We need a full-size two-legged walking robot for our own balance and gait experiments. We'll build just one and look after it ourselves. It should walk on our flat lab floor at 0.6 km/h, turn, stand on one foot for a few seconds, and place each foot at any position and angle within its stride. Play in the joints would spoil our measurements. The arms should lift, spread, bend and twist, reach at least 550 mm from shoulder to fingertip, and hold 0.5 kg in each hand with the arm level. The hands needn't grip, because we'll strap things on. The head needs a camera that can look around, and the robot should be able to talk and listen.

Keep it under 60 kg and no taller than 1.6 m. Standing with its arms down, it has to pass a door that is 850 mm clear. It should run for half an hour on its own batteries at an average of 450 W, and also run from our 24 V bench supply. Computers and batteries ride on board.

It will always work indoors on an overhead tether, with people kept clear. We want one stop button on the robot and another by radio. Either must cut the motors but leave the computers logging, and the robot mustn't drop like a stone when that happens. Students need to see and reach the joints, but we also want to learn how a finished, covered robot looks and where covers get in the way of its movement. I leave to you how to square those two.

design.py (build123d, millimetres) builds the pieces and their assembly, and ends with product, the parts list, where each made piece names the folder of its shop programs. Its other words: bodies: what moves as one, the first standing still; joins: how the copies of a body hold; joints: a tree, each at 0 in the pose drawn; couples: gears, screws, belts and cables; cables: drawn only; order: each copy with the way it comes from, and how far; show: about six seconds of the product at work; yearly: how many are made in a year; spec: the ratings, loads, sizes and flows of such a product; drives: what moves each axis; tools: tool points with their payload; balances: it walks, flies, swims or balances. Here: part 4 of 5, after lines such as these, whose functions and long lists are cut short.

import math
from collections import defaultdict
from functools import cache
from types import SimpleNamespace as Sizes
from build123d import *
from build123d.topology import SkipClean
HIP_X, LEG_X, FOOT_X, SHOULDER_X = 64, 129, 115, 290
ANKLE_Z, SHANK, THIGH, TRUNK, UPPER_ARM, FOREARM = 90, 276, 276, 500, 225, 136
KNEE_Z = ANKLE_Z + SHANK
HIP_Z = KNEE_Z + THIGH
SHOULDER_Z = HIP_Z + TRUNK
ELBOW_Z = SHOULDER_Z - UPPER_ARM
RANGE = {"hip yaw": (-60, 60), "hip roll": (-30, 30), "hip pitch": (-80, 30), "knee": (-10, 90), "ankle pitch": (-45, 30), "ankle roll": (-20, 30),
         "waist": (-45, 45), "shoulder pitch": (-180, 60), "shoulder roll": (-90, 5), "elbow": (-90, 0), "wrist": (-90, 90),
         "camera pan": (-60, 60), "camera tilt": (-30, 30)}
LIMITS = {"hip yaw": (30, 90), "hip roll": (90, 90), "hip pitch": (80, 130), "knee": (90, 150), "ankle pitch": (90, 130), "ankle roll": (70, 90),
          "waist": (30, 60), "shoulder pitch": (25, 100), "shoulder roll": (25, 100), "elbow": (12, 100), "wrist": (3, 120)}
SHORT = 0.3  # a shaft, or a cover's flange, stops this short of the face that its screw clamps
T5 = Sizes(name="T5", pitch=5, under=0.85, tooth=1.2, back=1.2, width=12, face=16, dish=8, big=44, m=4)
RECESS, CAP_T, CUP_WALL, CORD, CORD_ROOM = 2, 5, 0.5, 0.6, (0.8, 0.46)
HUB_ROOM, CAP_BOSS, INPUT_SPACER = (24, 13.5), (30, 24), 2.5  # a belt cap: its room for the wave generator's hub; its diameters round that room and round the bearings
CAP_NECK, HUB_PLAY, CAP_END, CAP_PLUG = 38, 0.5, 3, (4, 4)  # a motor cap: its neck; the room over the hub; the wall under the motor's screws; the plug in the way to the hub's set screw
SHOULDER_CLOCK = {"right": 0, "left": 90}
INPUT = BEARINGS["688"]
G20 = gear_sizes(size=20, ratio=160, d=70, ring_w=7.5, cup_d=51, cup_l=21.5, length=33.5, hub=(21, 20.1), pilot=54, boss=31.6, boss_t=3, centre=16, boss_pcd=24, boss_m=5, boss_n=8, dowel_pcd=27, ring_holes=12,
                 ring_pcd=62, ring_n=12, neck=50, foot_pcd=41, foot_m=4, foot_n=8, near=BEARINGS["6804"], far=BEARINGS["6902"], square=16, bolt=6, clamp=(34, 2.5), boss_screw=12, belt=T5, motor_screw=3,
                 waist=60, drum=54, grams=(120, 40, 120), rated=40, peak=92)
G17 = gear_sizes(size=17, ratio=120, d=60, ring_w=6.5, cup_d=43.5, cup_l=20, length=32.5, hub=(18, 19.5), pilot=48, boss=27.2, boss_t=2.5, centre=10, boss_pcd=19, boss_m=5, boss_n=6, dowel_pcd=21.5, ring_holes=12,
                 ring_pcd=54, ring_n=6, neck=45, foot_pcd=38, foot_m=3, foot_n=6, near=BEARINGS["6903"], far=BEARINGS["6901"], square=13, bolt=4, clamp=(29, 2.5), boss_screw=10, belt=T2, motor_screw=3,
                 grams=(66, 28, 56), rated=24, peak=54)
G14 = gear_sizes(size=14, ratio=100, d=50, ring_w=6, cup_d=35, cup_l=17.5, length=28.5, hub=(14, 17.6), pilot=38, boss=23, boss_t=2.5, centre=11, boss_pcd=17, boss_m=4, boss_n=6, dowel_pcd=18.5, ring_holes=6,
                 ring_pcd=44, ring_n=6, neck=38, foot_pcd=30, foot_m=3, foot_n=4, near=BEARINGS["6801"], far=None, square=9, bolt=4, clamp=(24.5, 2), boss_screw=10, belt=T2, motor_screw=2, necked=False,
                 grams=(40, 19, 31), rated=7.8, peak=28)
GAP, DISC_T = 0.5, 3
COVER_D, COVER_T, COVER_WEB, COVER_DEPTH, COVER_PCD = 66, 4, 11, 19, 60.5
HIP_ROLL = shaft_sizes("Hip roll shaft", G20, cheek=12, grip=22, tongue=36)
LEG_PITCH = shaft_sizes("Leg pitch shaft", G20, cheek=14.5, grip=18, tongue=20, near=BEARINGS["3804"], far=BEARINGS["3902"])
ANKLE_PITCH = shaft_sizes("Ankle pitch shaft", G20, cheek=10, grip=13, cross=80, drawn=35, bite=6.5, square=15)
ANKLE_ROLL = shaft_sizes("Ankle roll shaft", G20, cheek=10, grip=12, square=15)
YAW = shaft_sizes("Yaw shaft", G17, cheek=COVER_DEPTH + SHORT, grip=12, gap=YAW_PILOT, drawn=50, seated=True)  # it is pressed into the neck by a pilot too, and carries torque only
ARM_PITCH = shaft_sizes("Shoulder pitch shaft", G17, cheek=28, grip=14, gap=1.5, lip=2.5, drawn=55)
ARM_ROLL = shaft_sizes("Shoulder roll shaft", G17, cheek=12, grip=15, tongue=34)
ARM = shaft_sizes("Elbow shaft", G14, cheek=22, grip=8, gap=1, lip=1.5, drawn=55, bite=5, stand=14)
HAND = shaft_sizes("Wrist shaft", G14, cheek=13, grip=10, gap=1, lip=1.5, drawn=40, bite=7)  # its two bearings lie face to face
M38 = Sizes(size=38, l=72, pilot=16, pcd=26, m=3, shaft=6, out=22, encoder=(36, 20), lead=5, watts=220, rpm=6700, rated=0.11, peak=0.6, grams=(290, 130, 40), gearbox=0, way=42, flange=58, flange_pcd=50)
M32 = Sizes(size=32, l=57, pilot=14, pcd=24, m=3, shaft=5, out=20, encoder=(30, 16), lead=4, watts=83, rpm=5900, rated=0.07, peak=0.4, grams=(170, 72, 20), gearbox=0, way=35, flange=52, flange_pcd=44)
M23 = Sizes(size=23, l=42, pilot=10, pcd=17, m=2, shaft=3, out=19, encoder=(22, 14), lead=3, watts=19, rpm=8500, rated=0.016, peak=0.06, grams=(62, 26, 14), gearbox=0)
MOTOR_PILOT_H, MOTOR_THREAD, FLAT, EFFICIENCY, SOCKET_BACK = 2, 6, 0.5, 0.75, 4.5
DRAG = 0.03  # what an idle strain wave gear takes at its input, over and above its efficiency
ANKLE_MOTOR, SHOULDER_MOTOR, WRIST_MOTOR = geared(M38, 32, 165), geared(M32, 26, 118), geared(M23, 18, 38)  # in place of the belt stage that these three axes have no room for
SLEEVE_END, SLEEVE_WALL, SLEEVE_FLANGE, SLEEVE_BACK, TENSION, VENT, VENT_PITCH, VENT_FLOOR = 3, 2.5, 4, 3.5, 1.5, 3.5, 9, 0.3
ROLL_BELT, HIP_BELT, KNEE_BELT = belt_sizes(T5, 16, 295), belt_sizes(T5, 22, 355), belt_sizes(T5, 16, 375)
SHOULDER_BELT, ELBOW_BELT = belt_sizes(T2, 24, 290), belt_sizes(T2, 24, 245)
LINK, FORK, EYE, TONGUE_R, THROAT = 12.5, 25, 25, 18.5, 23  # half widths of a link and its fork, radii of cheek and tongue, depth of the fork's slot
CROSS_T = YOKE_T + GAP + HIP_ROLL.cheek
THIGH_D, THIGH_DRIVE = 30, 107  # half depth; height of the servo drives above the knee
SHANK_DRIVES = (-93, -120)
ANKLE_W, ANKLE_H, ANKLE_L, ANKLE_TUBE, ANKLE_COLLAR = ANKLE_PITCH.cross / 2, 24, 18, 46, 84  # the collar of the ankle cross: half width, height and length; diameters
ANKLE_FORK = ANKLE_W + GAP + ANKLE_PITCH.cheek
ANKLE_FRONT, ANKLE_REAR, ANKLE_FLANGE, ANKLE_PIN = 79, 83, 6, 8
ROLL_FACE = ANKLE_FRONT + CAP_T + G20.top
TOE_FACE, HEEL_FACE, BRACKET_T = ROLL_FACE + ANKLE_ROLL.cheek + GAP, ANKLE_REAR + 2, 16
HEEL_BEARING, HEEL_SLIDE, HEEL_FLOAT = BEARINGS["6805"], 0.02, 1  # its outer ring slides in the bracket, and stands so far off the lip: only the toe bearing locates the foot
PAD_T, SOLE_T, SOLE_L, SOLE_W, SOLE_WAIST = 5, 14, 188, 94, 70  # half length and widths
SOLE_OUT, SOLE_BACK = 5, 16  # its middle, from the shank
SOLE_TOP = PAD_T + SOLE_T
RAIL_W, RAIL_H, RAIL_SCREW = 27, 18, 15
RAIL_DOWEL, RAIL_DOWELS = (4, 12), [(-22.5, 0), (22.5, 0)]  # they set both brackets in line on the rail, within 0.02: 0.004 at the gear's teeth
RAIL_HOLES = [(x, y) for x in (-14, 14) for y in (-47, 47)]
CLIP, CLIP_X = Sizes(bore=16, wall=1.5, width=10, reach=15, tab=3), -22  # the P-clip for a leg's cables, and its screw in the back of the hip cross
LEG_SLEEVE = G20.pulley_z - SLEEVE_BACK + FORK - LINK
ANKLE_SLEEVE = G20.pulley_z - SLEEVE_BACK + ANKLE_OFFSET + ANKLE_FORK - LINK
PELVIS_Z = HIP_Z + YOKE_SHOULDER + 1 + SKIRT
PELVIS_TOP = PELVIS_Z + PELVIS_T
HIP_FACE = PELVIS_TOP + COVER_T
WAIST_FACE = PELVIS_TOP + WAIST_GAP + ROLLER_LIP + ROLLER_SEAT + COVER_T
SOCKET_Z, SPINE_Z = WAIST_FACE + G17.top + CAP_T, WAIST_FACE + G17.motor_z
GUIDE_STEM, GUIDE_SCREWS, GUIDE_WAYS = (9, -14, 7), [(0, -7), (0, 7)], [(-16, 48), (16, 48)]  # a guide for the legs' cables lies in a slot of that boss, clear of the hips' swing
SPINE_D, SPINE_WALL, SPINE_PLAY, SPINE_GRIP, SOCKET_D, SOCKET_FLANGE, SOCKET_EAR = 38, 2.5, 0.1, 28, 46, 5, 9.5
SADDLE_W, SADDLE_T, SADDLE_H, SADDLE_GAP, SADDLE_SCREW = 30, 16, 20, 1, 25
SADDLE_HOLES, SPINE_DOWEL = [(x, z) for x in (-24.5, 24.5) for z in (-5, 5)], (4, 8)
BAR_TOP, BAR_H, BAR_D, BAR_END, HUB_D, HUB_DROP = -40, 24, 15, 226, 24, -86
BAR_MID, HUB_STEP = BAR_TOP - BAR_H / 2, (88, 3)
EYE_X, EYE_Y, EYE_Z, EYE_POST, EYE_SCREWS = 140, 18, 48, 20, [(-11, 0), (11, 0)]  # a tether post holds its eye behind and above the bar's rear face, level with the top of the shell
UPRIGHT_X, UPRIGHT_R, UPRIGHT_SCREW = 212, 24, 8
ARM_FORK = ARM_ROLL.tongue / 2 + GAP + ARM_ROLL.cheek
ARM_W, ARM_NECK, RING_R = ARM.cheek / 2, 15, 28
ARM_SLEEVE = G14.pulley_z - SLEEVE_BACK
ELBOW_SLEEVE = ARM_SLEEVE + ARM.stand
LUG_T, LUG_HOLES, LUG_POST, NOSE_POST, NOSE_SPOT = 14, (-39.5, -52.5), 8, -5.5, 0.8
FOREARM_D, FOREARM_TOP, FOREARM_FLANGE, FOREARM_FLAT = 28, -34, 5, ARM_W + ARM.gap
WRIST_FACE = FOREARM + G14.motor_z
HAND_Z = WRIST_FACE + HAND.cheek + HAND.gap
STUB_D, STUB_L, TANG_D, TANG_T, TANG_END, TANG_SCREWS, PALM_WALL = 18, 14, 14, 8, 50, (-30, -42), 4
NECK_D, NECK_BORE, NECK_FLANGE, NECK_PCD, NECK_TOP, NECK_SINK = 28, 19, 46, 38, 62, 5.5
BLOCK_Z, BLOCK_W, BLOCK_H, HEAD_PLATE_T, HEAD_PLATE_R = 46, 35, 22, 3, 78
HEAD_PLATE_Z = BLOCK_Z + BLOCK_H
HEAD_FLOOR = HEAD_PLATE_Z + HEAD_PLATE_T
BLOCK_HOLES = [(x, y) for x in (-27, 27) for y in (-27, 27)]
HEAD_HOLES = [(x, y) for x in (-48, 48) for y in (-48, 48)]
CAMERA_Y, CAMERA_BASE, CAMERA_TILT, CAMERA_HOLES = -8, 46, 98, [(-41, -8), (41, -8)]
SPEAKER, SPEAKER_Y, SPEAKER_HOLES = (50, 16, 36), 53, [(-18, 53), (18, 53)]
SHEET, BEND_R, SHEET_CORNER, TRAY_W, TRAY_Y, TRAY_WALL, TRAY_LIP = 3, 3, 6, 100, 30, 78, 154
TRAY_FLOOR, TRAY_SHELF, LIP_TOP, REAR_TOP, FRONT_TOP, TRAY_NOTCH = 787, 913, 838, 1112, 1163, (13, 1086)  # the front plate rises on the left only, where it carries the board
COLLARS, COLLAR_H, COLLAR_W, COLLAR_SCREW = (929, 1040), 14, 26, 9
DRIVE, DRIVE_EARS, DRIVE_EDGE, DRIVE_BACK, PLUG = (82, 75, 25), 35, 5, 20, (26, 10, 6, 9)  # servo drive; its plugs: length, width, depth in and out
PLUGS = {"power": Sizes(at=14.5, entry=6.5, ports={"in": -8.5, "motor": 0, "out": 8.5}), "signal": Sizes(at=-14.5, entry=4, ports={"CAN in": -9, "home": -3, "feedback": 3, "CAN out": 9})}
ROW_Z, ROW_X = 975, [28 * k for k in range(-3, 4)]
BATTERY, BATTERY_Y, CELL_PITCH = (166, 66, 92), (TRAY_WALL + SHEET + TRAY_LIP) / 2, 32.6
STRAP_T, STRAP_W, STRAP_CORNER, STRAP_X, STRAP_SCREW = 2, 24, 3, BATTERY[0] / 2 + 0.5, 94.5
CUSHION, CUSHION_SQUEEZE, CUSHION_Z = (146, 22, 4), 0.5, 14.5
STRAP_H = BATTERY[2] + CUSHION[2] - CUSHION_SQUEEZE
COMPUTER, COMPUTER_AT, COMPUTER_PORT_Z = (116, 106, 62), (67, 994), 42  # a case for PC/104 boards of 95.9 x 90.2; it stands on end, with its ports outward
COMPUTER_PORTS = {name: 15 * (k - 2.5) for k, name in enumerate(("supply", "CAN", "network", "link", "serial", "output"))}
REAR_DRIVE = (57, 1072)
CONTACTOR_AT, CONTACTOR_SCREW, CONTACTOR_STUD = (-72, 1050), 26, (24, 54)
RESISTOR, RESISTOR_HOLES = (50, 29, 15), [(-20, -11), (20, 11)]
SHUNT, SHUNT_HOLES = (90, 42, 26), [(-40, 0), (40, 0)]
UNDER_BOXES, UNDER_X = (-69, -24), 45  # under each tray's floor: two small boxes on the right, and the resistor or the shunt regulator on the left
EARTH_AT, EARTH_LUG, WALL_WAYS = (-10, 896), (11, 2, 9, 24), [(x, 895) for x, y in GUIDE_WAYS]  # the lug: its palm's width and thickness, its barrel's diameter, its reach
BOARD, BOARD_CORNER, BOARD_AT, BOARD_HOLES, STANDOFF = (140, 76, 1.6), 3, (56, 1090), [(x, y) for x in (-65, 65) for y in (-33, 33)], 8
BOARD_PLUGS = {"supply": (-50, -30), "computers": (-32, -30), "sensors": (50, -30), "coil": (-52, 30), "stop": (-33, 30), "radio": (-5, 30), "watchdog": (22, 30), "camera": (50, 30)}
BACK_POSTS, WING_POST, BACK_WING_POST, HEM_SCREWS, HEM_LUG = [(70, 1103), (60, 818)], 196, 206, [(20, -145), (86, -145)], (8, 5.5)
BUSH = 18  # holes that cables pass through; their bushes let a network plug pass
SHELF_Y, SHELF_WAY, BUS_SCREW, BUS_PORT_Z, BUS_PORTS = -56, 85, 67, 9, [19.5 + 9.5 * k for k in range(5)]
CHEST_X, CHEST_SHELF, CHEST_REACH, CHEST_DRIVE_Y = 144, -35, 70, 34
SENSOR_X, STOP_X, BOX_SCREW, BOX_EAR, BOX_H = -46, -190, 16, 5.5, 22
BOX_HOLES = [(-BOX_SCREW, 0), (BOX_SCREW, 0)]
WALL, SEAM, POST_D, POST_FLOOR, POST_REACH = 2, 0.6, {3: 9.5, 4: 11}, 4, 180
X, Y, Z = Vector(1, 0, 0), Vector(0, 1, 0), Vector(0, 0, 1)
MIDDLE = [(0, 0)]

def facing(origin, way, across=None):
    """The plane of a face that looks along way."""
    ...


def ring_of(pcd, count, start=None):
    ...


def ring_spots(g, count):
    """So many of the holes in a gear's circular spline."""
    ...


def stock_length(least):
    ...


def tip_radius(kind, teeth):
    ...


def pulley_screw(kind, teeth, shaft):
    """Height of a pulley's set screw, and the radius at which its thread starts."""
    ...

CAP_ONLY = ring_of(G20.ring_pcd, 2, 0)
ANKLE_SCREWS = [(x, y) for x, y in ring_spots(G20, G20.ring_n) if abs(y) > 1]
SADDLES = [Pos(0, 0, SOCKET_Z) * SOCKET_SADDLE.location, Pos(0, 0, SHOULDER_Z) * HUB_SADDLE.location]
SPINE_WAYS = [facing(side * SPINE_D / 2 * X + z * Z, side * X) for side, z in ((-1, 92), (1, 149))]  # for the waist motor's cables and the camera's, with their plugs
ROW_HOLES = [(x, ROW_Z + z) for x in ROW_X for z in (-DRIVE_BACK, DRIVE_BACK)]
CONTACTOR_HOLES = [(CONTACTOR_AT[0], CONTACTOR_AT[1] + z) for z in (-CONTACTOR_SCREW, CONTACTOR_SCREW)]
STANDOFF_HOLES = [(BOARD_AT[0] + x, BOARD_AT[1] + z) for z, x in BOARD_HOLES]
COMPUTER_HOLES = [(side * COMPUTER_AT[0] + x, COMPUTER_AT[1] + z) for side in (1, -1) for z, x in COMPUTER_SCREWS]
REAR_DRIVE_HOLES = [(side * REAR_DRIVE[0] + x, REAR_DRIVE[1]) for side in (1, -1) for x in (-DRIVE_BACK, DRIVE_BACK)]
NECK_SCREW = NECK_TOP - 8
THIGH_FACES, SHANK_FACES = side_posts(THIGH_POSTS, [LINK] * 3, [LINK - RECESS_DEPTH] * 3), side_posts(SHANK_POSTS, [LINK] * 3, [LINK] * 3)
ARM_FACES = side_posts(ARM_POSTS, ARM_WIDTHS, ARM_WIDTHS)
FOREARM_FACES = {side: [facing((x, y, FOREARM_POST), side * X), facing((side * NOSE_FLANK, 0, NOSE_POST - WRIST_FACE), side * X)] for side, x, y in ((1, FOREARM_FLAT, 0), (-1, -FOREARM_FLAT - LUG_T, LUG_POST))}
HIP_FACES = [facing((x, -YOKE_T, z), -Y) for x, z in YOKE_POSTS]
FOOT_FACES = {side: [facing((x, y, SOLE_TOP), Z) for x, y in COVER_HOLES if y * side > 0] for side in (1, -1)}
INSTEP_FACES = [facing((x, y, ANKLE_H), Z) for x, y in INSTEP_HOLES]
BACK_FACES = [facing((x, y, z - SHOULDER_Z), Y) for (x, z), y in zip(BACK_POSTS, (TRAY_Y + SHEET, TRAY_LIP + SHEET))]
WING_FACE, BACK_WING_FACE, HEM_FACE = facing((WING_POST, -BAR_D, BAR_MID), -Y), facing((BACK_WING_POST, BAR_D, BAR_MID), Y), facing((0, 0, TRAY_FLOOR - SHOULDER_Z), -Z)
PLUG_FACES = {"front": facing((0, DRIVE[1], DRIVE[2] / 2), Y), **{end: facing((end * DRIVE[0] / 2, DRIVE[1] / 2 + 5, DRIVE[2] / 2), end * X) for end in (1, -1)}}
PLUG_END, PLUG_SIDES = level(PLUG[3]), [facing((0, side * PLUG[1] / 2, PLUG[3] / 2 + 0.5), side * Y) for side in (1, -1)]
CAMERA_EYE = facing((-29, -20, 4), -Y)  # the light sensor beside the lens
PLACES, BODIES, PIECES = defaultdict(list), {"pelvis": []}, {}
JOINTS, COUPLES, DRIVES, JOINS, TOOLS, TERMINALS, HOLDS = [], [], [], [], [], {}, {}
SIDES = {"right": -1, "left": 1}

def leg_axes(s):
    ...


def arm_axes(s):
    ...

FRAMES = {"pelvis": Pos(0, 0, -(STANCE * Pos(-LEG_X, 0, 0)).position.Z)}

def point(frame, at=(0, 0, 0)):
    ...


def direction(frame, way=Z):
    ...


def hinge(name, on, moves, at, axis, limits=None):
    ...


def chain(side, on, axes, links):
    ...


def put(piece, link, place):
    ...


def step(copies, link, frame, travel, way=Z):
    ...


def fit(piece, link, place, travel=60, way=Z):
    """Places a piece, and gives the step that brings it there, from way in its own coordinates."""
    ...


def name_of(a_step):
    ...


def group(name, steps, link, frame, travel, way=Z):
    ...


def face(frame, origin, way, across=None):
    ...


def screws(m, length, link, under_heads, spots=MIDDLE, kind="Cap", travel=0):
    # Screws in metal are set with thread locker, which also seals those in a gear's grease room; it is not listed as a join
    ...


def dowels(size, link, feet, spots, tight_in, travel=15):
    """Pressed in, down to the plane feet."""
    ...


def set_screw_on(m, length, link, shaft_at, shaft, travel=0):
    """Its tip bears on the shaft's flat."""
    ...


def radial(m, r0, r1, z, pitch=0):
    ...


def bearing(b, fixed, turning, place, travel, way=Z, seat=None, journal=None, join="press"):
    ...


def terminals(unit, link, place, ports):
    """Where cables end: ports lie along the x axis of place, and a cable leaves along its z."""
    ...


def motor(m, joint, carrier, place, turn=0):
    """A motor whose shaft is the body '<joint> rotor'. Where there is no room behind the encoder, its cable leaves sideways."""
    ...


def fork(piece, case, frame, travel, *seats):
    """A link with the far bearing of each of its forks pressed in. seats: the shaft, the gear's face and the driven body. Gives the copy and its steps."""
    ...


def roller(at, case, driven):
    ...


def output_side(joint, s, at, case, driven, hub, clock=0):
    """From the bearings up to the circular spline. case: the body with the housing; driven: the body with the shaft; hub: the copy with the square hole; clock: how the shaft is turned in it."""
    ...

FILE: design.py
def wave(g, shaft, joint, link, at, case):
    """The wave generator on its shaft, geared to the joint."""
    piece = f"Wave generator {g.size} bore {shaft}"
    PIECES[piece] = {"bought": PIECES[f"Flexspline {g.size}"]["bought"], "finish": "steel", "material": "steel", "grams": g.grams[2], "threads": radial(3, g.hub[0] / 2, shaft / 2, g.set_z)}
    steps = [fit(piece, link, at, 25, -Z), set_screw_on(3, 5, link, at * Pos(0, 0, g.set_z), shaft, g.d / 2)]
    COUPLES.append({"follows": link, "drive": joint, "ratio": -g.ratio if case == joint_of(joint)["on"] else g.ratio,
                    "between": [name_of(steps[0]), f"Flexspline {g.size}-{len(PLACES[f'Flexspline {g.size}'])}"], "unit": True})
    return steps


def joint_of(name):
    return next(j for j in JOINTS if j["name"] == name)


def spindle(joint, part, on, at):
    """A hinge that turns all round, parallel to its joint."""
    way = Vector(direction(at))
    same = Vector(direction(FRAMES[on], way)).dot(Vector(joint_of(joint)["axis"])) > 0
    hinge(f"{joint} {part}", on, f"{joint} {part}", point(at), way if same else -way)


def rate(joint, g, m, stage, parts):
    """On one foot, hip roll, knee and ankle carry 40 to 48 N m. That lasts 40% of a walking cycle, and with the time on both feet comes to their rating of 33 N m RMS at most.
    Standing still on one foot, and a whole leg held level on the hip pitch, ask more than rated but far less than peak: the drives allow these for a short time only.
    A level arm with its payload asks 9 N m, half of the shoulder pitch's rating. Hip yaws and waist stand upright, and hold no weight."""
    peak, speed = next(limit for axis, limit in LIMITS.items() if joint.endswith(axis))
    ratio, output = g.ratio * stage, lambda torque: (torque * stage - DRAG) * g.ratio * EFFICIENCY
    DRIVES.append({"joint": joint, "by": parts[:2], "rated": round(min(output(m.rated), g.rated), 1), "peak": round(min(output(m.peak), g.peak, peak), 1),
                   "speed": min(int(6 * m.rpm / ratio), speed), "brake": False})


def ring_screws(g, case, at, flange=0, spots=(), travel=100, cap=0):
    """Through the cap and the circular spline, into the housing. flange: what they hold on the cap."""
    through = flange + (cap or g.cap_t)
    return screws(3, stock_length(through + g.ring_w + 5), case, at * Pos(0, 0, g.top + through), spots or ring_spots(g, g.ring_n), travel=travel)


def from_both_sides(ring, link, at):
    """Six ring screws that are brought in beside their motor, three from each side, where something stands in line with them."""
    first, *rest = ring["put"]
    along = [ring["travel"] * v for v in ring["from"]]
    return [{"put": half, "path": [along, direction(FRAMES[link] * at, 60 * way)]} for half, way in (([first, *rest[3:]], X), (rest[:3], -X))]


def direct_drive(joint, g, m, at, case):
    """The motor in line with the gear, on its cap."""
    spindle(joint, "rotor", case, at)
    parts = motor(m, joint, case, at * Pos(0, 0, g.motor_z) * Rot(180, 0, 0))
    rate(joint, g, m, 1, parts)
    steps = [fit(f"Motor cap {g.size}", case, at), step(parts, case, at, m.out + 5), screws(m.m, 8, case, face(at, (0, 0, g.motor_z - CAP_END), -Z), ring_of(m.pcd, 3), travel=28),
             *wave(g, m.shaft, joint, joint + " rotor", at, case), screws(*CAP_PLUG, case, face(at, (g.cap_neck / 2 - SHORT, 0, g.set_z), X), kind="Set", travel=g.d / 2)]
    return group(joint + " motor", steps, case, at, 25)


def belt_drive(joint, g, m, run, sleeve, at, case, carrier, toward):
    """Cap, input shaft and large pulley on the gear; the motor in its sleeve on the carrier, toward that side; and the belt."""
    kind, shaft, rotor = run.kind, joint + " input", joint + " rotor"
    z = lambda height: at * Pos(0, 0, height)
    line, aside = Plane(at.position, x_dir=toward, z_dir=direction(at)).location, Rot(0, 0, 90)  # the set screws stand across the belt's run
    base = line * Pos(run.centres, 0, g.pulley_z - SLEEVE_BACK - SLEEVES[sleeve])
    end, small = base * Pos(0, 0, SLEEVES[sleeve]), line * Pos(run.centres, 0, g.pulley_z) * aside
    spindle(joint, "input", case, at)
    spindle(joint, "rotor", carrier, base)
    cap = fit(f"Belt cap {g.size}", case, at)
    generator = [fit(f"Input shaft {g.size}", shaft, at * aside), *wave(g, INPUT.d, joint, shaft, at * aside, case)]
    input_side = [cap, *(bearing(INPUT, case, shaft, z(g.input_z + k * INPUT.b), 28, -Z, name_of(cap), join="glue") for k in (1, 0)), *group(joint + " wave generator", generator, shaft, at, 40, -Z)]
    parts = motor(m, joint, carrier, end * Pos(0, 0, -SLEEVE_END), 90)
    rate(joint, g, m, kind.big / run.small, parts)
    motor_side = [fit(sleeve, carrier, base), step(parts, carrier, base, SLEEVES[sleeve] + m.out, -Z), screws(m.m, 8, carrier, end, ring_of(m.pcd, 3))]
    steps = [*group(joint + " cap", input_side, case, at, 25), ring_screws(g, case, at, cap=CAP_T), *group(joint + " motor", motor_side, carrier, base, 60),
             screws(3, 10, carrier, base * Pos(0, 0, SLEEVE_FLANGE), ring_of(m.flange_pcd, 4)), fit(f"Shaft spacer {INPUT.d}x{INPUT_SPACER}", shaft, z(g.pulley_z + kind.dish - INPUT_SPACER), 15)]
    wheels = []
    for teeth, d, link, place in ((kind.big, INPUT.d, shaft, z(g.pulley_z) * aside), (run.small, m.shaft, rotor, small)):
        piece, (height, thread) = f"Pulley {kind.name} {teeth} teeth", pulley_screw(kind, teeth, d)
        PIECES[piece] = {"bought": f"timing pulley {kind.name}, {teeth} teeth, bore {d}" + ", dished" * (teeth == kind.big), "finish": "aluminium", "material": "aluminium 6061-T6", "threads": radial(kind.m, thread, d / 2, height)}
        steps += [fit(piece, link, place, 22), set_screw_on(kind.m, kind.m + 2, link, place * Pos(0, 0, height), d, round(tip_radius(kind, teeth)) + 2)]
        wheels.append(name_of(steps[-2]))
    piece = f"Belt {kind.name} {run.length}"
    PIECES[piece] = {"bought": f"timing belt {kind.width} {kind.name}-{run.length}, polyurethane with steel cord", "finish": "#9a8748 rubber" if kind is T5 else "black rubber", "material": "rubber"}
    band = put(piece, carrier, line * Pos(0, 0, g.pulley_z))
    COUPLES.append({"follows": rotor, "drive": shaft, "between": wheels[::-1], "belt": band})
    return steps + [{"put": [band], "in_place": "wound"}]  # an endless belt: with the sleeve slid inward, it goes over the large pulley, which has no flanges


SLEEVES = {"Leg motor sleeve": LEG_SLEEVE, "Ankle motor sleeve": ANKLE_SLEEVE, "Arm motor sleeve": ARM_SLEEVE, "Elbow motor sleeve": ELBOW_SLEEVE}


def servo(joint, link, place, socket, way=Z, toward=None):
    """A servo drive and its two plugs; the screws are the caller's. toward: the side that angled plugs' cables leave to; ports named '... back' leave to the other."""
    steps = [fit("Servo drive", link, place, 30, way)]
    for kind, sizes in PLUGS.items():
        plug = place * PLUG_FACES[socket].location * Pos(sizes.at, 0, 0)
        steps.append(fit(f"{'Angled' if toward else 'Straight'} {kind} plug", link, plug, 10))
        JOINS.append([name_of(steps[-1]), name_of(steps[0]), "press"])  # it latches in its socket
        if toward:
            back, front = sorted((plug * side.location for side in PLUG_SIDES), key=lambda entry: Vector(direction(entry)).dot(toward))
            terminals(joint, link, back, {port + " back": x for port, x in sizes.ports.items()})
        terminals(joint, link, front if toward else plug * PLUG_END.location, sizes.ports)
    return steps


def flat_servo(joint, link, place, socket, length=30, toward=None):
    return [*servo(joint, link, place, socket, Z, toward), screws(3, length, link, place * Pos(0, DRIVE_EDGE, DRIVE[2]), [(-DRIVE_EARS, 0), (DRIVE_EARS, 0)])]


def shell_on(piece, link, frame, faces, way, travel=150, length=12, m=4, easing=()):
    """easing: the short moves, counted from its seat outward, that take it past what it wraps."""
    steps = [fit(piece, link, frame, travel, way)]
    if easing:
        steps = [{"put": steps[0]["put"], "path": [direction(FRAMES[link] * frame, move) for move in (*easing, travel * way)]}]
    for post in faces:
        steps.append(screws(m, length, link, frame * post.location * Pos(0, 0, POST_FLOOR), travel=140))
    return [steps[0], dict(steps[1], put=[name_of(s) for s in steps[1:]])]


def shell_pair(name, link, frame, faces, length=12, m=4, easing=()):
    return [*shell_on(f"Outer {name} shell", link, frame, faces[1], X, 110, length, m, easing), *shell_on(f"Inner {name} shell", link, frame, faces[-1], -X, 110, length, m)]


HERE = Location()


def leg(side):
    """Built from the sole upward. Gives the steps of the leg, and those of its yaw unit on the pelvis."""
    s = SIDES[side]
    chain(side, "pelvis", leg_axes(s), ("yoke", "hip cross", "thigh", "shank", "ankle", "foot"))
    yoke, cross, thigh, shank, ankle, foot = (f"{side} {link}" for link in ("yoke", "hip cross", "thigh", "shank", "ankle", "foot"))
    out, about = s * X, Rot(0, 0, 90 - 90 * s)

    floor = Pos(s * (LEG_X + SOLE_OUT), SOLE_BACK, 0)
    pad, sole = fit("Sole pad", foot, floor), fit(f"{side.title()} sole", foot, floor * Pos(0, 0, PAD_T))
    JOINS.append([name_of(pad), name_of(sole), "glue"])
    rail = Pos(s * FOOT_X, 0, SOLE_TOP)
    ends = [face(rail, (0, y, RAIL_H / 2), way) for y, way in ((-TOE_FACE, -Y), (HEEL_FACE, Y))]
    bed = fit("Foot rail", foot, rail)
    base = [pad, sole, bed, screws(6, 16, foot, rail * Pos(0, 0, 4), RAIL_HOLES), *(dowels(RAIL_DOWEL, foot, end * Pos(0, 0, -RAIL_DOWEL[1] / 2), RAIL_DOWELS, name_of(bed)) for end in ends)]

    joint, centre = side + " ankle roll", Pos(s * FOOT_X, 0, ANKLE_Z)
    at, toe, heel = face(centre, (0, -ROLL_FACE, 0), Y, out), face(centre, (0, -TOE_FACE, 0), Y, -X), face(centre, (0, HEEL_FACE, 0), -Y)
    front, tube = fit("Toe bracket", foot, toe), fit("Ankle cross", ankle, face(centre, (0, 0, 0), -Y, out), 145, -Z)
    steps = [front, fit("Ankle nose", ankle, at), *output_side(joint, ANKLE_ROLL, at, ankle, foot, name_of(front)), screws(6, 14, foot, face(toe, (0, 0, -BRACKET_T), -Z)),
             *direct_drive(joint, G20, ANKLE_MOTOR, at, ankle), ring_screws(G20, ankle, at, spots=CAP_ONLY), tube, ring_screws(G20, ankle, at, ANKLE_FLANGE, ANKLE_SCREWS, 130),
             bearing(HEEL_BEARING, foot, ankle, heel * Pos(0, 0, -HEEL_BEARING.b), 15, -Z, journal=name_of(tube))]
    steps = [*base, *group(joint + " unit", steps, foot, HERE, 20, -Y), fit("Heel bracket", foot, heel, 20, -Z),
             *(screws(6, 20, foot, end * Pos(0, 0, BRACKET_T - 6), [(-RAIL_SCREW, 0), (RAIL_SCREW, 0)]) for end in ends)]
    if side == "left":
        steps += shell_on("Instep cover", ankle, centre, INSTEP_FACES, Z, 60, 8, 3)

    joint, frame = side + " ankle pitch", Pos(s * LEG_X, 0, KNEE_Z) * about
    at, pin = face(centre, (s * ANKLE_FORK, 0, 0), out, Z), face(centre, (-s * (ANKLE_W + GAP + G20.far.b), 0, 0), -out)
    lower, fitted = fork("Shank", shank, frame, 70, (ANKLE_PITCH, at, ankle))
    steps += [*fitted, *output_side(joint, ANKLE_PITCH, at, shank, ankle, name_of(tube)),
              fit("Ankle pin", ankle, pin, 22), screws(6, 25, ankle, pin * Pos(0, 0, DISC_T)), *belt_drive(joint, G20, M38, KNEE_BELT, "Ankle motor sleeve", at, shank, shank, Z)]
    for name, z, toward in zip(("ankle pitch", "ankle roll"), SHANK_DRIVES, (Z, -Z)):
        steps += [*servo(f"{side} {name}", shank, face(frame, (LINK, 0, z), s * Z, -s * Y) * Pos(0, 0, -DRIVE[2] / 2), 1, Y, toward),
                  screws(4, 30, shank, face(frame, (-LINK, 0, z), -X), [(-DRIVE_BACK, 0), (DRIVE_BACK, 0)])]

    joint, frame = side + " knee", Pos(s * LEG_X, 0, HIP_Z) * about
    at = face(HERE, (s * (LEG_X + FORK), 0, KNEE_Z), out, Z)
    upper, fitted = fork("Thigh", thigh, frame, 60, (LEG_PITCH, at, shank))
    steps += [*fitted, *output_side(joint, LEG_PITCH, at, thigh, shank, lower), *belt_drive(joint, G20, M38, KNEE_BELT, "Leg motor sleeve", at, thigh, thigh, Z)]
    for name, way, along in (("knee", -Y, -s * Z), ("hip pitch", Y, s * Z)):
        steps += flat_servo(f"{side} {name}", thigh, face(HERE, (s * LEG_X, way.Y * THIGH_D, KNEE_Z + THIGH_DRIVE), way, along) * Pos(0, -DRIVE_EDGE, 0), -s * way.Y, toward=-way)

    joint, frame = side + " hip pitch", Pos(s * HIP_X, 0, HIP_Z)
    at, roll = face(HERE, (s * (LEG_X + FORK), 0, HIP_Z), out, -Z), face(frame, (0, -CROSS_T, 0), -Y, Z)
    _, fitted = fork(f"{side.title()} hip cross", cross, frame, 60, (LEG_PITCH, at, thigh), (HIP_ROLL, roll, yoke))
    steps += [*fitted, *output_side(joint, LEG_PITCH, at, cross, thigh, upper), *belt_drive(joint, G20, M38, HIP_BELT, "Leg motor sleeve", at, cross, thigh, -Z)]

    if side == "left":  # a limb is dressed on the bench
        steps += [*shell_on("Toe cover", foot, Pos(LEG_X, 0, 0), FOOT_FACES[-1], -Y, 120), *shell_on("Heel cover", foot, Pos(LEG_X, 0, 0), FOOT_FACES[1], Y, 120),
                  *shell_pair("shank", shank, Pos(LEG_X, 0, KNEE_Z), SHANK_FACES, easing=[(5, 0, 0), (2, -7, 0)]), *shell_pair("thigh", thigh, Pos(LEG_X, 0, HIP_Z), THIGH_FACES, length=10)]

    joint, neck = side + " hip roll", fit("Hip yoke", yoke, frame, 65, -out)
    steps += [neck, *output_side(joint, HIP_ROLL, roll, cross, yoke, name_of(neck)), *belt_drive(joint, G20, M38, ROLL_BELT, "Leg motor sleeve", roll, cross, yoke, Z)]
    clip = face(frame, (s * CLIP_X, CROSS_T, 0), Y, -out)
    steps += [fit("Cable clip", cross, clip, 15), screws(4, 12, cross, clip * Pos(0, 0, CLIP.tab))]
    HOLDS[side + " hip clip"] = cross, facing((clip * Pos(CLIP.reach, 0, CLIP.bore / 2 + CLIP.wall)).position, -Z)
    if side == "left":
        steps += shell_on("Hip cover", yoke, frame, HIP_FACES, -Y, 40, easing=[(0, -10, 0), (1, -22, 19), (-1, -12, 8), (0, -40, 20)])

    joint, at = side + " hip yaw", face(HERE, (s * HIP_X, 0, HIP_FACE), Z, out)
    return [roller(at, "pelvis", yoke), *group(side + " leg", steps, yoke, HERE, 30, -Z),
            *output_side(joint, YAW, at, "pelvis", yoke, name_of(neck)), *direct_drive(joint, G17, M32, at, "pelvis"), ring_screws(G17, "pelvis", at)]


def arm(side):
    """Built from the hand upward, and screwed to the bar by its upright."""
    s = SIDES[side]
    chain(side, "trunk", arm_axes(s), ("shoulder", "upper arm", "forearm", "hand"))
    shoulder, upper, fore, hand = (f"{side} {link}" for link in ("shoulder", "upper arm", "forearm", "hand"))
    out, elbow, top = s * X, Pos(s * SHOULDER_X, 0, ELBOW_Z) * Rot(0, 0, 90 - 90 * s), Pos(s * SHOULDER_X, 0, SHOULDER_Z)

    joint, at, wrist = side + " wrist", face(elbow, (0, 0, -WRIST_FACE), Z, -X), Pos(s * SHOULDER_X, 0, ELBOW_Z - HAND_Z)
    stub, palm = fit("Wrist stub", hand, wrist), fit(f"{side.title()} hand", hand, wrist, TANG_END, -Z)
    TOOLS.append({"on": name_of(palm), "at": point(FRAMES[hand] * wrist, (0, 0, -80)), "payload_kg": 0.5})
    lug = elbow * Pos(-FOREARM_FLAT, 0, 0)
    hub = fit("Elbow lug", fore, lug, 20, -X)
    steps = [stub, fit("Wrist nose", fore, at), *output_side(joint, HAND, at, fore, hand, name_of(stub)), *direct_drive(joint, G14, WRIST_MOTOR, at, fore), fit("Forearm", fore, elbow, 85),
             ring_screws(G14, fore, at, FOREARM_FLANGE), hub, screws(5, 25, fore, face(lug, (5 - LUG_T, 0, 0), -X), [(0, -z) for z in LUG_HOLES]),
             palm, screws(4, 10, hand, face(wrist, -out * (TANG_T / 2 + PALM_WALL), -out), [(0, -s * z) for z in TANG_SCREWS])]

    joint, at, roll = side + " elbow", face(elbow, (ARM_W + ARM.stand, 0, 0), X, Z), face(top, (0, -ARM_FORK, 0), -Y, -Z)
    _, fitted = fork(f"{side.title()} upper arm", upper, top, 40, (ARM_ROLL, roll, shoulder))
    steps += [*fitted, *output_side(joint, ARM, at, upper, fore, name_of(hub)), *belt_drive(joint, G14, M32, ELBOW_BELT, "Elbow motor sleeve", at, upper, upper, Z)]

    joint, hub = side + " shoulder roll", fit(f"{side.title()} shoulder block", shoulder, top, 50)
    steps += [hub, *output_side(joint, ARM_ROLL, roll, upper, shoulder, name_of(hub)), *belt_drive(joint, G17, M32, SHOULDER_BELT, "Arm motor sleeve", roll, upper, upper, -Z)]
    if side == "left":
        steps += [*shell_pair("forearm", fore, elbow, FOREARM_FACES, 8, 3), *shell_pair("arm", upper, top, ARM_FACES, easing=[(3, -3, 1)])]

    joint, at, frame = side + " shoulder pitch", face(HERE, (s * UPRIGHT_X, 0, SHOULDER_Z), -out, Y), Pos(s * UPRIGHT_X, 0, SHOULDER_Z) * Rot(0, 0, 90 - 90 * s)
    link = fit("Shoulder upright", "trunk", frame, 30, X)
    return [link, screws(5, 20, "trunk", face(frame, (ARM_PITCH.cheek - 5, 0, BAR_MID), X), [(-UPRIGHT_SCREW, 0), (UPRIGHT_SCREW, 0)]), *group(side + " arm", steps, shoulder, HERE, 30, out),
            *output_side(joint, ARM_PITCH, at, "trunk", shoulder, name_of(hub), SHOULDER_CLOCK[side]), *direct_drive(joint, G17, SHOULDER_MOTOR, at, "trunk"), *from_both_sides(ring_screws(G17, "trunk", at, travel=24), "trunk", at)]


def bush(place, wall, link="trunk"):
    pushed = fit(f"Cable bush {BUSH}", link, place, 8)
    JOINS.append([name_of(pushed), wall, "press"])  # its barbs are not drawn
    return pushed


def cable_guide():
    under = Pos(0, 0, PELVIS_Z - SHEET)
    steps = [fit("Cable guide", "pelvis", under)]
    for side, (x, y) in zip(SIDES, GUIDE_WAYS):
        steps.append(bush(under * Pos(x, y, SHEET), name_of(steps[0]), "pelvis"))
        HOLDS[side + " pelvis guide"] = "pelvis", facing((under * Pos(x, y, SHEET / 2)).position, -Z)
    return [*group("cable guide", steps, "pelvis", HERE, 20, -Z), screws(4, 10, "pelvis", face(under, (0, 0, 0), -Z), GUIDE_SCREWS)]


def spine_clamp(saddle, socket):
    cap = fit("Spine saddle", "trunk", saddle, 22)
    JOINS.append([name_of(cap), "Spine-1", "clamp"])
    return [dowels(SPINE_DOWEL, "trunk", face(saddle, (0, 0, SPINE_WALL - SPINE_D / 2 - 0.1), -Z), MIDDLE, socket, 10), cap,
            screws(4, SADDLE_SCREW, "trunk", saddle * Pos(0, 0, SADDLE_T), SADDLE_HOLES)]


def spine():
    hinge("waist", "pelvis", "trunk", (0, 0, PELVIS_TOP), Z, RANGE["waist"])
    at, foot, top = face(HERE, (0, 0, WAIST_FACE), Z, Y), Pos(0, 0, SPINE_Z), Pos(0, 0, SHOULDER_Z)
    steps = [*group("waist bearing", [fit("Waist nose", "trunk", at * Pos(0, 0, -COVER_T)), roller(at, "trunk", "pelvis")], "trunk", at, 20), *output_side("waist", YAW, at, "trunk", "pelvis", "Pelvis-1"),
             *direct_drive("waist", G17, M32, at, "trunk"), fit("Spine socket", "trunk", Pos(0, 0, SOCKET_Z), 95), ring_screws(G17, "trunk", at, SOCKET_FLANGE), fit("Spine", "trunk", foot, 80),
             *spine_clamp(SADDLES[0], "Spine socket-1")]
    for z, ways in zip(COLLARS, (SPINE_WAYS, ())):
        steps += [fit("Spine collar", "trunk", Pos(0, 0, z), 180), screws(5, 8, "trunk", face(HERE, (SPINE_D / 2 + 8, 0, z), X), kind="Set"), *(bush(foot * way.location, "Spine-1") for way in ways)]
    steps += [fit("Shoulder bar", "trunk", top, 35), *spine_clamp(SADDLES[1], "Shoulder bar-1")]
    sensor, radio = top * Pos(SENSOR_X, 0, BAR_TOP), top * Pos(-SENSOR_X, 0, BAR_TOP)  # the shoulders' motors will lie over their screws
    terminals("sensor", "trunk", face(sensor, (0, -18, 14), -Y), {"supply": 0})
    terminals("sensor", "trunk", face(sensor, (0, 18, 14), Y), {"data": 0})
    terminals("radio", "trunk", radio * Pos(0, -10, BOX_H), {"stop": 0})
    for piece, box in (("Tilt sensor", sensor), ("Radio stop", radio)):
        steps += [fit(piece, "trunk", box, 10), screws(3, 10, "trunk", box * Pos(0, 0, BOX_EAR), BOX_HOLES)]
    return steps


def tether_post(side):
    post = Pos(SIDES[side] * EYE_X, BAR_D, SHOULDER_Z + BAR_MID)
    return [*group(side + " tether post", [fit("Tether post", "trunk", post), fit("Eye bolt", "trunk", post * Pos(0, EYE_Y, EYE_Z), 20)], "trunk", HERE, 20, Y),
            screws(6, 35, "trunk", face(post, (0, EYE_Y + EYE_POST / 2 - 6, 0), Y), EYE_SCREWS)]


def battery(name, frame, holder):
    """A pack on its tray's floor, between two cushions, and under a third and its strap."""
    pack = frame * Pos(0, -BATTERY_Y, TRAY_FLOOR + SHEET)
    terminals(name + " pack", "trunk", pack * Pos(0, -0.75 * CELL_PITCH, BATTERY[2]), {"plus": -2 * CELL_PITCH, "tap": -CELL_PITCH, "minus": 2 * CELL_PITCH})
    linings = [fit("Battery cushion", "trunk", face(pack, Z * CUSHION_Z - way * (TRAY_LIP - BATTERY_Y), way), 20) for way in (Y, -Y)]
    strap, cushion = fit("Battery strap", "trunk", pack * Rot(0, 0, 90)), fit("Battery cushion", "trunk", pack * Pos(0, 0, STRAP_H - CUSHION[2]), 100, -Z)
    JOINS.extend([[name_of(cushion), name_of(strap), "glue"], *([name_of(lining), holder, "glue"] for lining in linings)])
    return [*linings, step([put("Battery pack", "trunk", pack), put("Battery cells", "trunk", pack)], "trunk", pack, 60), *group(name + " strap", [strap, cushion], "trunk", pack, 100),
            screws(4, 6, "trunk", pack * Pos(0, 0, STRAP_T), [(-STRAP_SCREW, 0), (STRAP_SCREW, 0)])]

def electrics():
    steps, top = [], Pos(0, 0, SHOULDER_Z)
    for name, frame, left in (("front", HERE, 1), ("rear", Rot(0, 0, 180), -1)):
        plate, inside, shelf = face(frame, (0, -TRAY_Y - SHEET, 0), -Y), face(frame, (0, -TRAY_Y, 0), Y), frame * Pos(0, SHELF_Y, TRAY_SHELF + SHEET)
        flipped = lambda spots: [(x, -z) for x, z in spots]
        aside, after = [fit(name.title() + " tray", "trunk", frame * Pos(0, 0, TRAY_FLOOR))], []
        aside += [bush(shelf * Pos(x, 0, 0), name_of(aside[0])) for x in (-SHELF_WAY, SHELF_WAY)]
        aside += [fit("Bus terminal", "trunk", shelf, 20), screws(3, 8, "trunk", shelf * Pos(0, 0, 5), [(-BUS_SCREW, 0), (BUS_SCREW, 0)]), *battery(name, frame, name_of(aside[0]))]
        terminals("", "trunk", face(shelf, (0, -9, BUS_PORT_Z), -Y), {f"{side} {name} bus {k}": left * s * x for side, s in SIDES.items() for k, x in enumerate(BUS_PORTS, 1)})
        wall, boxes, under = face(frame, (0, -TRAY_WALL - SHEET, 0), -Y), [face(frame, (left * x, -BATTERY_Y, TRAY_FLOOR), -Z) for x in UNDER_BOXES], face(frame, (left * UNDER_X, -BATTERY_Y, TRAY_FLOOR), -Z)
        outer = [face(box, (0, 18, 13), Y) for box in boxes]
        if name == "front":
            for joint, x in zip(("right elbow", "right hip roll", "right hip yaw", "waist", "left hip yaw", "left hip roll", "left elbow"), ROW_X):
                aside += servo(joint, "trunk", face(HERE, (x, -TRAY_Y - SHEET, ROW_Z), X, Z) * Pos(0, 0, -DRIVE[2] / 2), "front", Y)
            contactor, lug = plate * Pos(*CONTACTOR_AT), wall * Pos(*EARTH_AT)
            aside += [screws(4, 10, "trunk", inside, flipped(ROW_HOLES)), fit("Contactor", "trunk", contactor, 20), screws(3, 8, "trunk", plate * Pos(0, 0, 5), CONTACTOR_HOLES),
                      step([put("Standoff", "trunk", plate * Pos(*spot)) for spot in STANDOFF_HOLES], "trunk", plate, 10),
                      fit("Braking resistor", "trunk", under, 10), screws(3, 5, "trunk", under * Pos(0, 0, 2.5), RESISTOR_HOLES, travel=20), fit("Fuse block", "trunk", boxes[0], 10),
                      fit("Battery guard", "trunk", boxes[1], 10), *(screws(3, 8, "trunk", box * Pos(0, 0, BOX_EAR), BOX_HOLES, travel=25) for box in boxes),
                      fit("Earth lug", "trunk", lug, 10), screws(5, 6, "trunk", lug * Pos(0, 0, EARTH_LUG[1]))]
            terminals("fuse", "trunk", outer[0], {"in": -7, "socket": 1, "logic": 8})
            terminals("guard", "trunk", outer[1], {"in": -8, "minus": 0, "out": 8})
            for ports, stud in zip(({"line": 0}, {"brake": 0}, {"load": 0}), ring_of(CONTACTOR_STUD[0], 3, 0)):
                terminals("contactor", "trunk", contactor * Pos(*stud, CONTACTOR_STUD[1]), ports)
            terminals("contactor", "trunk", face(contactor, (21, 0, 30), X), {"coil": 0})
            for port, way in (("in", -X), ("out", X)):
                terminals("resistor", "trunk", face(under, way * (RESISTOR[0] / 2 + 8) + Z * RESISTOR[2] / 2, way), {port: 0})
            terminals("frame", "trunk", face(lug, (EARTH_LUG[3], 0, EARTH_LUG[2] / 2), X), {"ground": 0})
            board = plate * Pos(*BOARD_AT, STANDOFF) * Rot(0, 0, 90)
            for plug, spot in BOARD_PLUGS.items():
                terminals("board " + plug, "trunk", board * Pos(*spot, BOARD[2] + 6), {"": 0, "right": -1.9, "left": 1.9})
            after = [fit("Power board", "trunk", board, 20), screws(3, 6, "trunk", plate * Pos(0, 0, STANDOFF + BOARD[2]), STANDOFF_HOLES)]
        else:
            for (side, s), way in zip(SIDES.items(), WALL_WAYS):
                computer, way = plate * Pos(-s * COMPUTER_AT[0], COMPUTER_AT[1]) * Rot(0, 0, 90 * s), wall * Pos(-way[0], way[1])
                aside += [bush(way, name_of(aside[0])), fit("Computer", "trunk", computer, 20),
                          *servo(side + " wrist", "trunk", Pos(s * REAR_DRIVE[0], TRAY_Y + SHEET, REAR_DRIVE[1] - DRIVE[2] / 2), s, Y)]
                HOLDS[side + " trunk bush"] = "trunk", facing((way * Pos(0, 0, -SHEET / 2)).position, -Y)
                terminals(side + " computer", "trunk", face(computer, (0, COMPUTER[1] / 2 - 2, COMPUTER_PORT_Z), Y), {**COMPUTER_PORTS, **{"CAN " + to: COMPUTER_PORTS["CAN"] - 3 * k for to, k in SIDES.items()}})
            switch, socket = boxes
            terminals("main switch", "trunk", outer[0], {"in": -6, "out": 6})
            terminals("main switch", "trunk", face(switch, (4 - BOX_SCREW, 0, 15), -X), {"battery side": -9, "load side": 9})
            terminals("socket", "trunk", face(socket, (BOX_SCREW - 4, 0, 15), X), {"charger minus": -9, "bench minus": 9})
            terminals("socket", "trunk", outer[1], {"plus": 0})
            terminals("shunt", "trunk", face(under, (0, -SHUNT[1] / 2, 12), -Y), {"rail": 0})
            aside += [screws(4, 10, "trunk", inside, flipped(COMPUTER_HOLES + REAR_DRIVE_HOLES)), step([put("Main switch", "trunk", switch), put("Main switch key", "trunk", switch)], "trunk", switch, 10),
                      fit("Supply socket", "trunk", socket, 10), *(screws(3, 8, "trunk", box * Pos(0, 0, BOX_EAR), BOX_HOLES, travel=25) for box in boxes),
                      fit("Shunt regulator", "trunk", under, 10), screws(3, 8, "trunk", under * Pos(0, 0, BOX_EAR), SHUNT_HOLES, travel=30)]
        steps += [*group(name + " tray", aside, "trunk", plate, 60), screws(4, 10, "trunk", plate, [(x, z) for x in (-COLLAR_SCREW, COLLAR_SCREW) for z in COLLARS]), *after]
    for side, s in SIDES.items():
        bracket = top * Pos(s * CHEST_X, -BAR_D, BAR_MID)
        steps += [fit("Chest bracket", "trunk", bracket, 30, -Y), *flat_servo(side + " shoulder pitch", "trunk", face(bracket, (0, -SHEET, DRIVE_EDGE), -Y, -X), "front", 35),
                  *flat_servo(side + " shoulder roll", "trunk", face(top, (s * CHEST_X, -CHEST_DRIVE_Y, CHEST_SHELF), Z, -X), "front", toward=-Z)]
    stop = face(top, (STOP_X, BAR_D, BAR_MID), Y)
    terminals("stop", "trunk", face(stop, (BOX_SCREW - 4, 0, 24), X), {"switch": 0})
    return steps + [step([put("Stop switch", "trunk", stop), put("Stop button", "trunk", stop)], "trunk", stop, 20), screws(3, 10, "trunk", stop * Pos(0, 0, BOX_EAR), BOX_HOLES)]


def head():
    top = Pos(0, 0, SHOULDER_Z)
    neck, camera, under = top * Pos(0, 0, BAR_TOP), top * Pos(0, CAMERA_Y, HEAD_FLOOR), face(top, (0, 0, HEAD_PLATE_Z), -Z)
    tilt = camera * Pos(0, 0, CAMERA_TILT)
    hinge("camera pan", "trunk", "camera turret", point(camera, (0, 0, 36)), Z, RANGE["camera pan"])
    hinge("camera tilt", "camera turret", "camera", point(tilt), X, RANGE["camera tilt"])
    unit = [put("Camera base", "trunk", camera), put("Camera turret", "camera turret", camera), put("Camera head", "camera", tilt), put("Camera lens", "camera", face(tilt, (0, -24, 0), -Y)),
            put("Camera eye", "camera", tilt * CAMERA_EYE.location)]
    terminals("camera", "trunk", face(camera, (0, -CAMERA_Y, 0), -Z), {"network": -4, "supply": 4})
    terminals("camera", "trunk", face(camera * Rot(0, 0, 135), (0, -CAMERA_BASE, 14), -Y), {"audio plus": -1.5, "audio minus": 1.5})
    terminals("speaker", "trunk", face(top, (SPEAKER[0] / 2, SPEAKER_Y, HEAD_FLOOR + 28), X), {"plus": 1.5, "minus": -1.5})
    DRIVES.extend({"joint": "camera " + name, "by": unit[k:k + 2], "rated": 0.15, "peak": 0.3, "speed": 60, "brake": False} for k, name in enumerate(("pan", "tilt")))
    steps = [fit("Head block", "trunk", top * Pos(0, 0, BLOCK_Z)), fit("Head plate", "trunk", top * Pos(0, 0, HEAD_PLATE_Z)), screws(3, 25, "trunk", face(top, (0, 0, BLOCK_Z), -Z), BLOCK_HOLES),
             step(unit, "trunk", HERE, 20), fit("Speaker", "trunk", top * Pos(0, SPEAKER_Y, HEAD_FLOOR), 20), screws(4, 10, "trunk", under, [(x, -y) for x, y in CAMERA_HOLES + SPEAKER_HOLES], "Button")]
    for piece, way in (("Face shell", -Y), ("Skull shell", Y)):
        shell = fit(piece, "trunk", top)
        inserts = [put("Insert M4", "trunk", face(top, (x, y, HEAD_FLOOR), -Z)) for x, y in HEAD_HOLES if y * way.Y > 0]
        JOINS.extend([insert, name_of(shell), "press"] for insert in inserts)  # knurled, and melted in
        steps += group(piece.lower(), [shell, step(inserts, "trunk", HERE, 12, -Z)], "trunk", HERE, 150, Z if way == -Y else Y)
    steps.append(screws(4, 10, "trunk", under, HEAD_HOLES, "Button"))
    return [fit("Neck", "trunk", neck), screws(3, 10, "trunk", neck * Pos(0, 0, 4), ring_of(NECK_PCD, 4)), *group("head", steps, "trunk", HERE, 25),
            *(screws(4, 20, "trunk", face(top, way * (BLOCK_W - NECK_SINK) + Z * NECK_SCREW, way)) for way in (Y, -Y))]


def torso_shells():
    """The chest is screwed on from behind and from below, so that its face is unbroken."""
    top = Pos(0, 0, SHOULDER_Z)
    wing, column = fit("Front shoulder shell", "trunk", top), fit("Chest shell", "trunk", top, 70, -Z)
    insert = fit("Insert M4", "trunk", face(top, WING_FACE.origin, Y), 12)
    JOINS.extend([[name_of(column), name_of(wing), "glue"], [name_of(insert), name_of(wing), "press"]])
    steps = [*group("chest", [wing, insert, column], "trunk", HERE, 180, -Y), screws(4, 35, "trunk", face(top, (WING_POST, BAR_D, BAR_MID), Y)),
             screws(3, 8, "trunk", top * HEM_FACE.offset(HEM_LUG[1]).location, [(x, -y) for x, y in HEM_SCREWS])]
    wing, fixing = shell_on("Rear shoulder shell", "trunk", top, [*BACK_FACES, BACK_WING_FACE], Y, length=8, m=3)
    column = fit("Back shell", "trunk", top, 70, -Z)
    JOINS.append([name_of(column), name_of(wing), "glue"])
    return [*steps, *group("back", [wing, column], "trunk", HERE, 180, Y), fixing]


ORDER = [fit("Pelvis", "pelvis", Pos(0, 0, PELVIS_Z)), *cable_guide(), *leg("right"), *leg("left"), *spine(), *arm("right"), *arm("left"), *tether_post("right"), *tether_post("left"), *electrics(), *head(), *torso_shells()]


# ================================================================ Cables
# Rails: two 12 V packs in series give 24 V; each has an 80 A fuse and a thermal cut-out, and the main switch lies in their minus lead. Through the contactor they feed two
#   distribution terminals (10 mm2), and these the servo drives in ten chains (2.5 mm2), each fused at 20 A. With all its motors at their peak a chain draws: hip pitch and knee 18.5 A,
#   ankle pitch and roll 14 A, left hip roll and waist 18 A, right hip roll 8.5 A, hip yaw and elbow 12 A, wrist, shoulder pitch and shoulder roll 7 A.
#   The shunt regulator lies on the drives' rail, fused like a chain, and burns what lowering joints give back (some 75 W from both knees) as soon as the rail passes 30 V.
#   Ahead of the contactor only 10 mm2 leaves the plus pole, to the fuse block; each thinner lead has its fuse there, at its start: 30 A for the supply socket (4 mm2) and 5 A for the logic (1 mm2).
#   The logic goes through the battery guard, which cuts it, and with it the contactor, under 20 V. The power board then gives 24 V 2 A to the computers and the radio stop,
#   12 V 1 A to the camera and 5 V 0.5 A to the tilt sensor.
#   The supply socket has one plus and two minus poles (4 mm2), and is used with the main switch off. The charger's plug takes the minus on the switch's battery side, so that it sees the packs
#   alone and the robot stays dead; the bench supply's plug takes the one on its load side, so that it sees the robot alone.
# Each of the 21 motors has its own servo drive (12 A, 24 A peak; the hip pitch draws most, 10.2 A), which is set to fold back to the motor's rated current before the winding overheats.
#   "<axis> motor" to "<axis> leads" carries its two leads (1.5, 0.75 and 0.34 mm2 for the motors of 38, 32 and 23), "<axis> feedback" to "<axis> encoder" the encoder's six in a screen of their own,
#   and "<axis> home" to "<axis> switch" the home switch's three. There are no brakes and no fans.
# Two CAN lines, each with a computer in its middle and a terminator switched on in the drive at either end: the legs on the right computer, arms and waist on the left.
# The stop button's two contacts, the radio stop and the computer's watchdog lie in series with the contactor's coil on the power board: each cuts all drives and leaves the computers live,
#   and only the radio's start button pulls the contactor in again. Dropped out, it lays the drives' rail on the braking resistor, which the falling joints' motors then work against:
#   the robot sinks into its tether at some 20 degrees a second a joint.
# The camera drives its own pan and tilt motors and the speaker, and is read by Ethernet; the tilt sensor is read by a serial port.
# The frame is tied to the minus pole at one point, by 10 mm2 and a lug under an M5 screw of its own, which carries enough to open a pack's fuse.
# A leg's six cables run side by side through a bush in the rear tray and one in the pelvis's cable guide; its two supplies and its CAN go on through a clip on the hip cross to the thigh.
#   Between these holds they hang free in service loops. Over the waist's range the holds go 163 apart at most, with 172 or more of cable between them; over hip yaw and roll 149, with 290 or more;
#   and over the hip pitch 122, with 140 or more. The hip roll's own three cables have half as much again as they need below the guide.
# An arm's cables cross its shoulder loosely, with slack to wind half a turn round the block's neck as the arm rises overhead.
#   The wrist motor's cable passes the elbow inboard of the lug and goes on round its back, where the shell's slot can't close on it.
# Elsewhere ties hold the cables to the links and take the pull off their plugs; they are not drawn
PLUS, MINUS, CHAIN, BRAKE = {"d": 7, "finish": "red rubber"}, {"d": 7, "finish": "black rubber"}, {"d": 6, "finish": "black rubber"}, {"d": 4, "finish": "black rubber"}
LEG_MOTOR, MOTOR, SMALL_MOTOR = ({"d": m.lead, "finish": "grey rubber"} for m in (M38, M32, M23))
ENCODER, CAN, DATA = ({"d": d, "finish": "#1fa598 rubber"} for d in (3.5, 3, 4))
HOME, SIGNAL, LOOP = ({"d": d, "finish": "#d9b52a rubber"} for d in (2, 2, 4))
LOGIC, GROUND = {"d": 3, "finish": "white rubber"}, {"d": 7, "finish": "green rubber"}

# Where each of a leg's cables lies in the bushes and the clip, from their middle
LANES = {"hip pitch in": (3.3, 2.2), "ankle pitch in": (-3.3, 2.2), "hip pitch CAN in": (-4.7, -2.7), "hip roll leads": (-0.5, -4.4), "hip roll encoder": (4.2, -3.1), "hip roll switch": (0, 5.9)}
# Kind, from, to, and the points between, as they stand upright on the left side: link by link, or from a hold onward on that hold's link
PAIRED_CABLES = [
    (LEG_MOTOR, "ankle roll motor", "ankle roll leads", {"shank": [(196, -11, 156), (195, 30, 145), (171, 33, 100)], "ankle": [(121, 70, 118), (114, 88, 123), (113, 96, 124), (114, 110, 120), (117, 118, 106), (118, 109, 88), (116, 96, 84), (110, 76, 89), (101, 63, 90)]}),
    (ENCODER, "ankle roll feedback", "ankle roll encoder", {"shank": [(192, -10, 172), (192, -2, 175), (141, 38, 138)], "ankle": [(99, 82, 117), (110, 94, 119), (122, 111, 103), (119, 90, 84), (118, 86, 84)]}),
    (HOME, "ankle roll home", "ankle roll switch", {"shank": [(178, -37, 145), (176, -36, 114), (178, -34, 77)], "ankle": [(164, -94, 53)]}),
    (LEG_MOTOR, "ankle pitch motor", "ankle pitch leads", {"shank": [(124, -35, 305), (123, 0, 184)]}),
    (ENCODER, "ankle pitch feedback", "ankle pitch encoder", {"shank": [(142, -46, 299)]}),
    (HOME, "ankle pitch home", "ankle pitch switch", {"shank": [(148, -49, 288), (141, -49, 261)]}),
    (LEG_MOTOR, "knee motor", "knee leads", {"thigh": [(179, -23, 423), (171, -15, 410), (165, -17, 402), (151, -35, 391), (123, -49, 405), (113, -1, 456)]}),
    (ENCODER, "knee feedback", "knee encoder", {"thigh": [(163, -21, 418), (167, -20, 407), (143, -40, 380)]}),
    (HOME, "knee home", "knee switch", {}),
    (LEG_MOTOR, "hip pitch motor", "hip pitch leads", {"thigh": [(179, 22, 420), (171, 17, 404), (153, 31, 387), (117, 37, 421), (109, 22, 479), (106, 9, 503), (108, 2, 520), (115, 0, 529)]}),
    (ENCODER, "hip pitch feedback", "hip pitch encoder", {"thigh": [(163, 20, 414), (168, 31, 387), (127, 38, 391), (105, 26, 461), (115, 40, 551), (113, 17, 582), (113, 9, 580)]}),
    (HOME, "hip pitch home", "hip pitch switch", {"thigh": [(172, 28, 514), (164, 27, 514), (148, 27, 548), (152, 40, 557)], "hip cross": [(164, 0, 603)]}),
    (LEG_MOTOR, "hip roll motor", "hip roll leads", {"trunk": [(61, -146, 971), (84, -138, 950), (106, -57, 944), (78, 91, 913), (46, 121, 895)], "trunk bush": [(16, 62, 893)], "pelvis": [(13, 47, 781)], "pelvis guide": [(40, 74, 711)], "yoke": [(64, 4, 695)]}),
    (ENCODER, "hip roll feedback", "hip roll encoder", {"trunk": [(129, -45, 859), (87, 90, 883)], "trunk bush": [(23, 61, 894)], "pelvis": [(20, 51, 765)], "pelvis guide": [(54, 116, 726)]}),
    (HOME, "hip roll home", "hip roll switch", {"trunk": [(98, -127, 936), (97, -98, 932), (91, 56, 920), (70, 79, 918)], "trunk bush": [(42, 46, 905)], "pelvis": [(37, 32, 820)], "pelvis guide": [], "yoke": [(44, 23, 670), (17, 16, 663)]}),
    (MOTOR, "hip yaw motor", "hip yaw leads", {"trunk": [(79, -155, 925), (108, -27, 947), (53, -1, 920)]}),
    (ENCODER, "hip yaw feedback", "hip yaw encoder", {"trunk": [(106, -108, 907), (105, -36, 791), (119, -8, 773)]}),
    (HOME, "hip yaw home", "hip yaw switch", {"trunk": [(38, -142, 953)], "pelvis": [(114, 0, 785)]}),
    (SMALL_MOTOR, "wrist motor", "wrist leads", {"trunk": [(199, 41, 1146), (204, 34, 1149)], "shoulder": [(264, 15, 1183), (264, 30, 1140)], "upper arm": [(275, 1, 1070), (268, 11, 1052), (258, -2, 935)], "forearm": [(255, 12, 894), (263, 23, 882), (313, 19, 871)]}),
    (ENCODER, "wrist feedback", "wrist encoder", {"trunk": [(140, 50, 1072), (192, 46, 1162), (196, 34, 1168)], "shoulder": [(275, -5, 1177)], "upper arm": [(299, 4, 1185), (329, 23, 1157), (263, 27, 1115), (269, -9, 1082), (261, -7, 921)], "forearm": [(260, -17, 900), (265, -1, 853)]}),
    (HOME, "wrist home", "wrist switch", {"trunk": [(129, 55, 1057), (195, 60, 1125), (210, 42, 1146)], "shoulder": [(267, 16, 1167), (275, 29, 1164)], "upper arm": [(270, 32, 1131), (257, 9, 1099)], "forearm": [(274, -18, 902), (252, -10, 815), (250, 4, 811), (258, 22, 806)]}),
    (MOTOR, "elbow motor", "elbow leads", {"trunk": [(204, -50, 1125), (213, -12, 1167), (217, 5, 1169)], "shoulder": [(271, -7, 1163)], "upper arm": [(281, -54, 1176), (267, -62, 1167), (264, -19, 1094), (271, -1, 977)]}),
    (ENCODER, "elbow feedback", "elbow encoder", {"trunk": [(94, -144, 1001), (224, -36, 1148), (223, -15, 1164)], "shoulder": [(277, -8, 1182), (259, -33, 1148)], "upper arm": [(261, -10, 1109)]}),
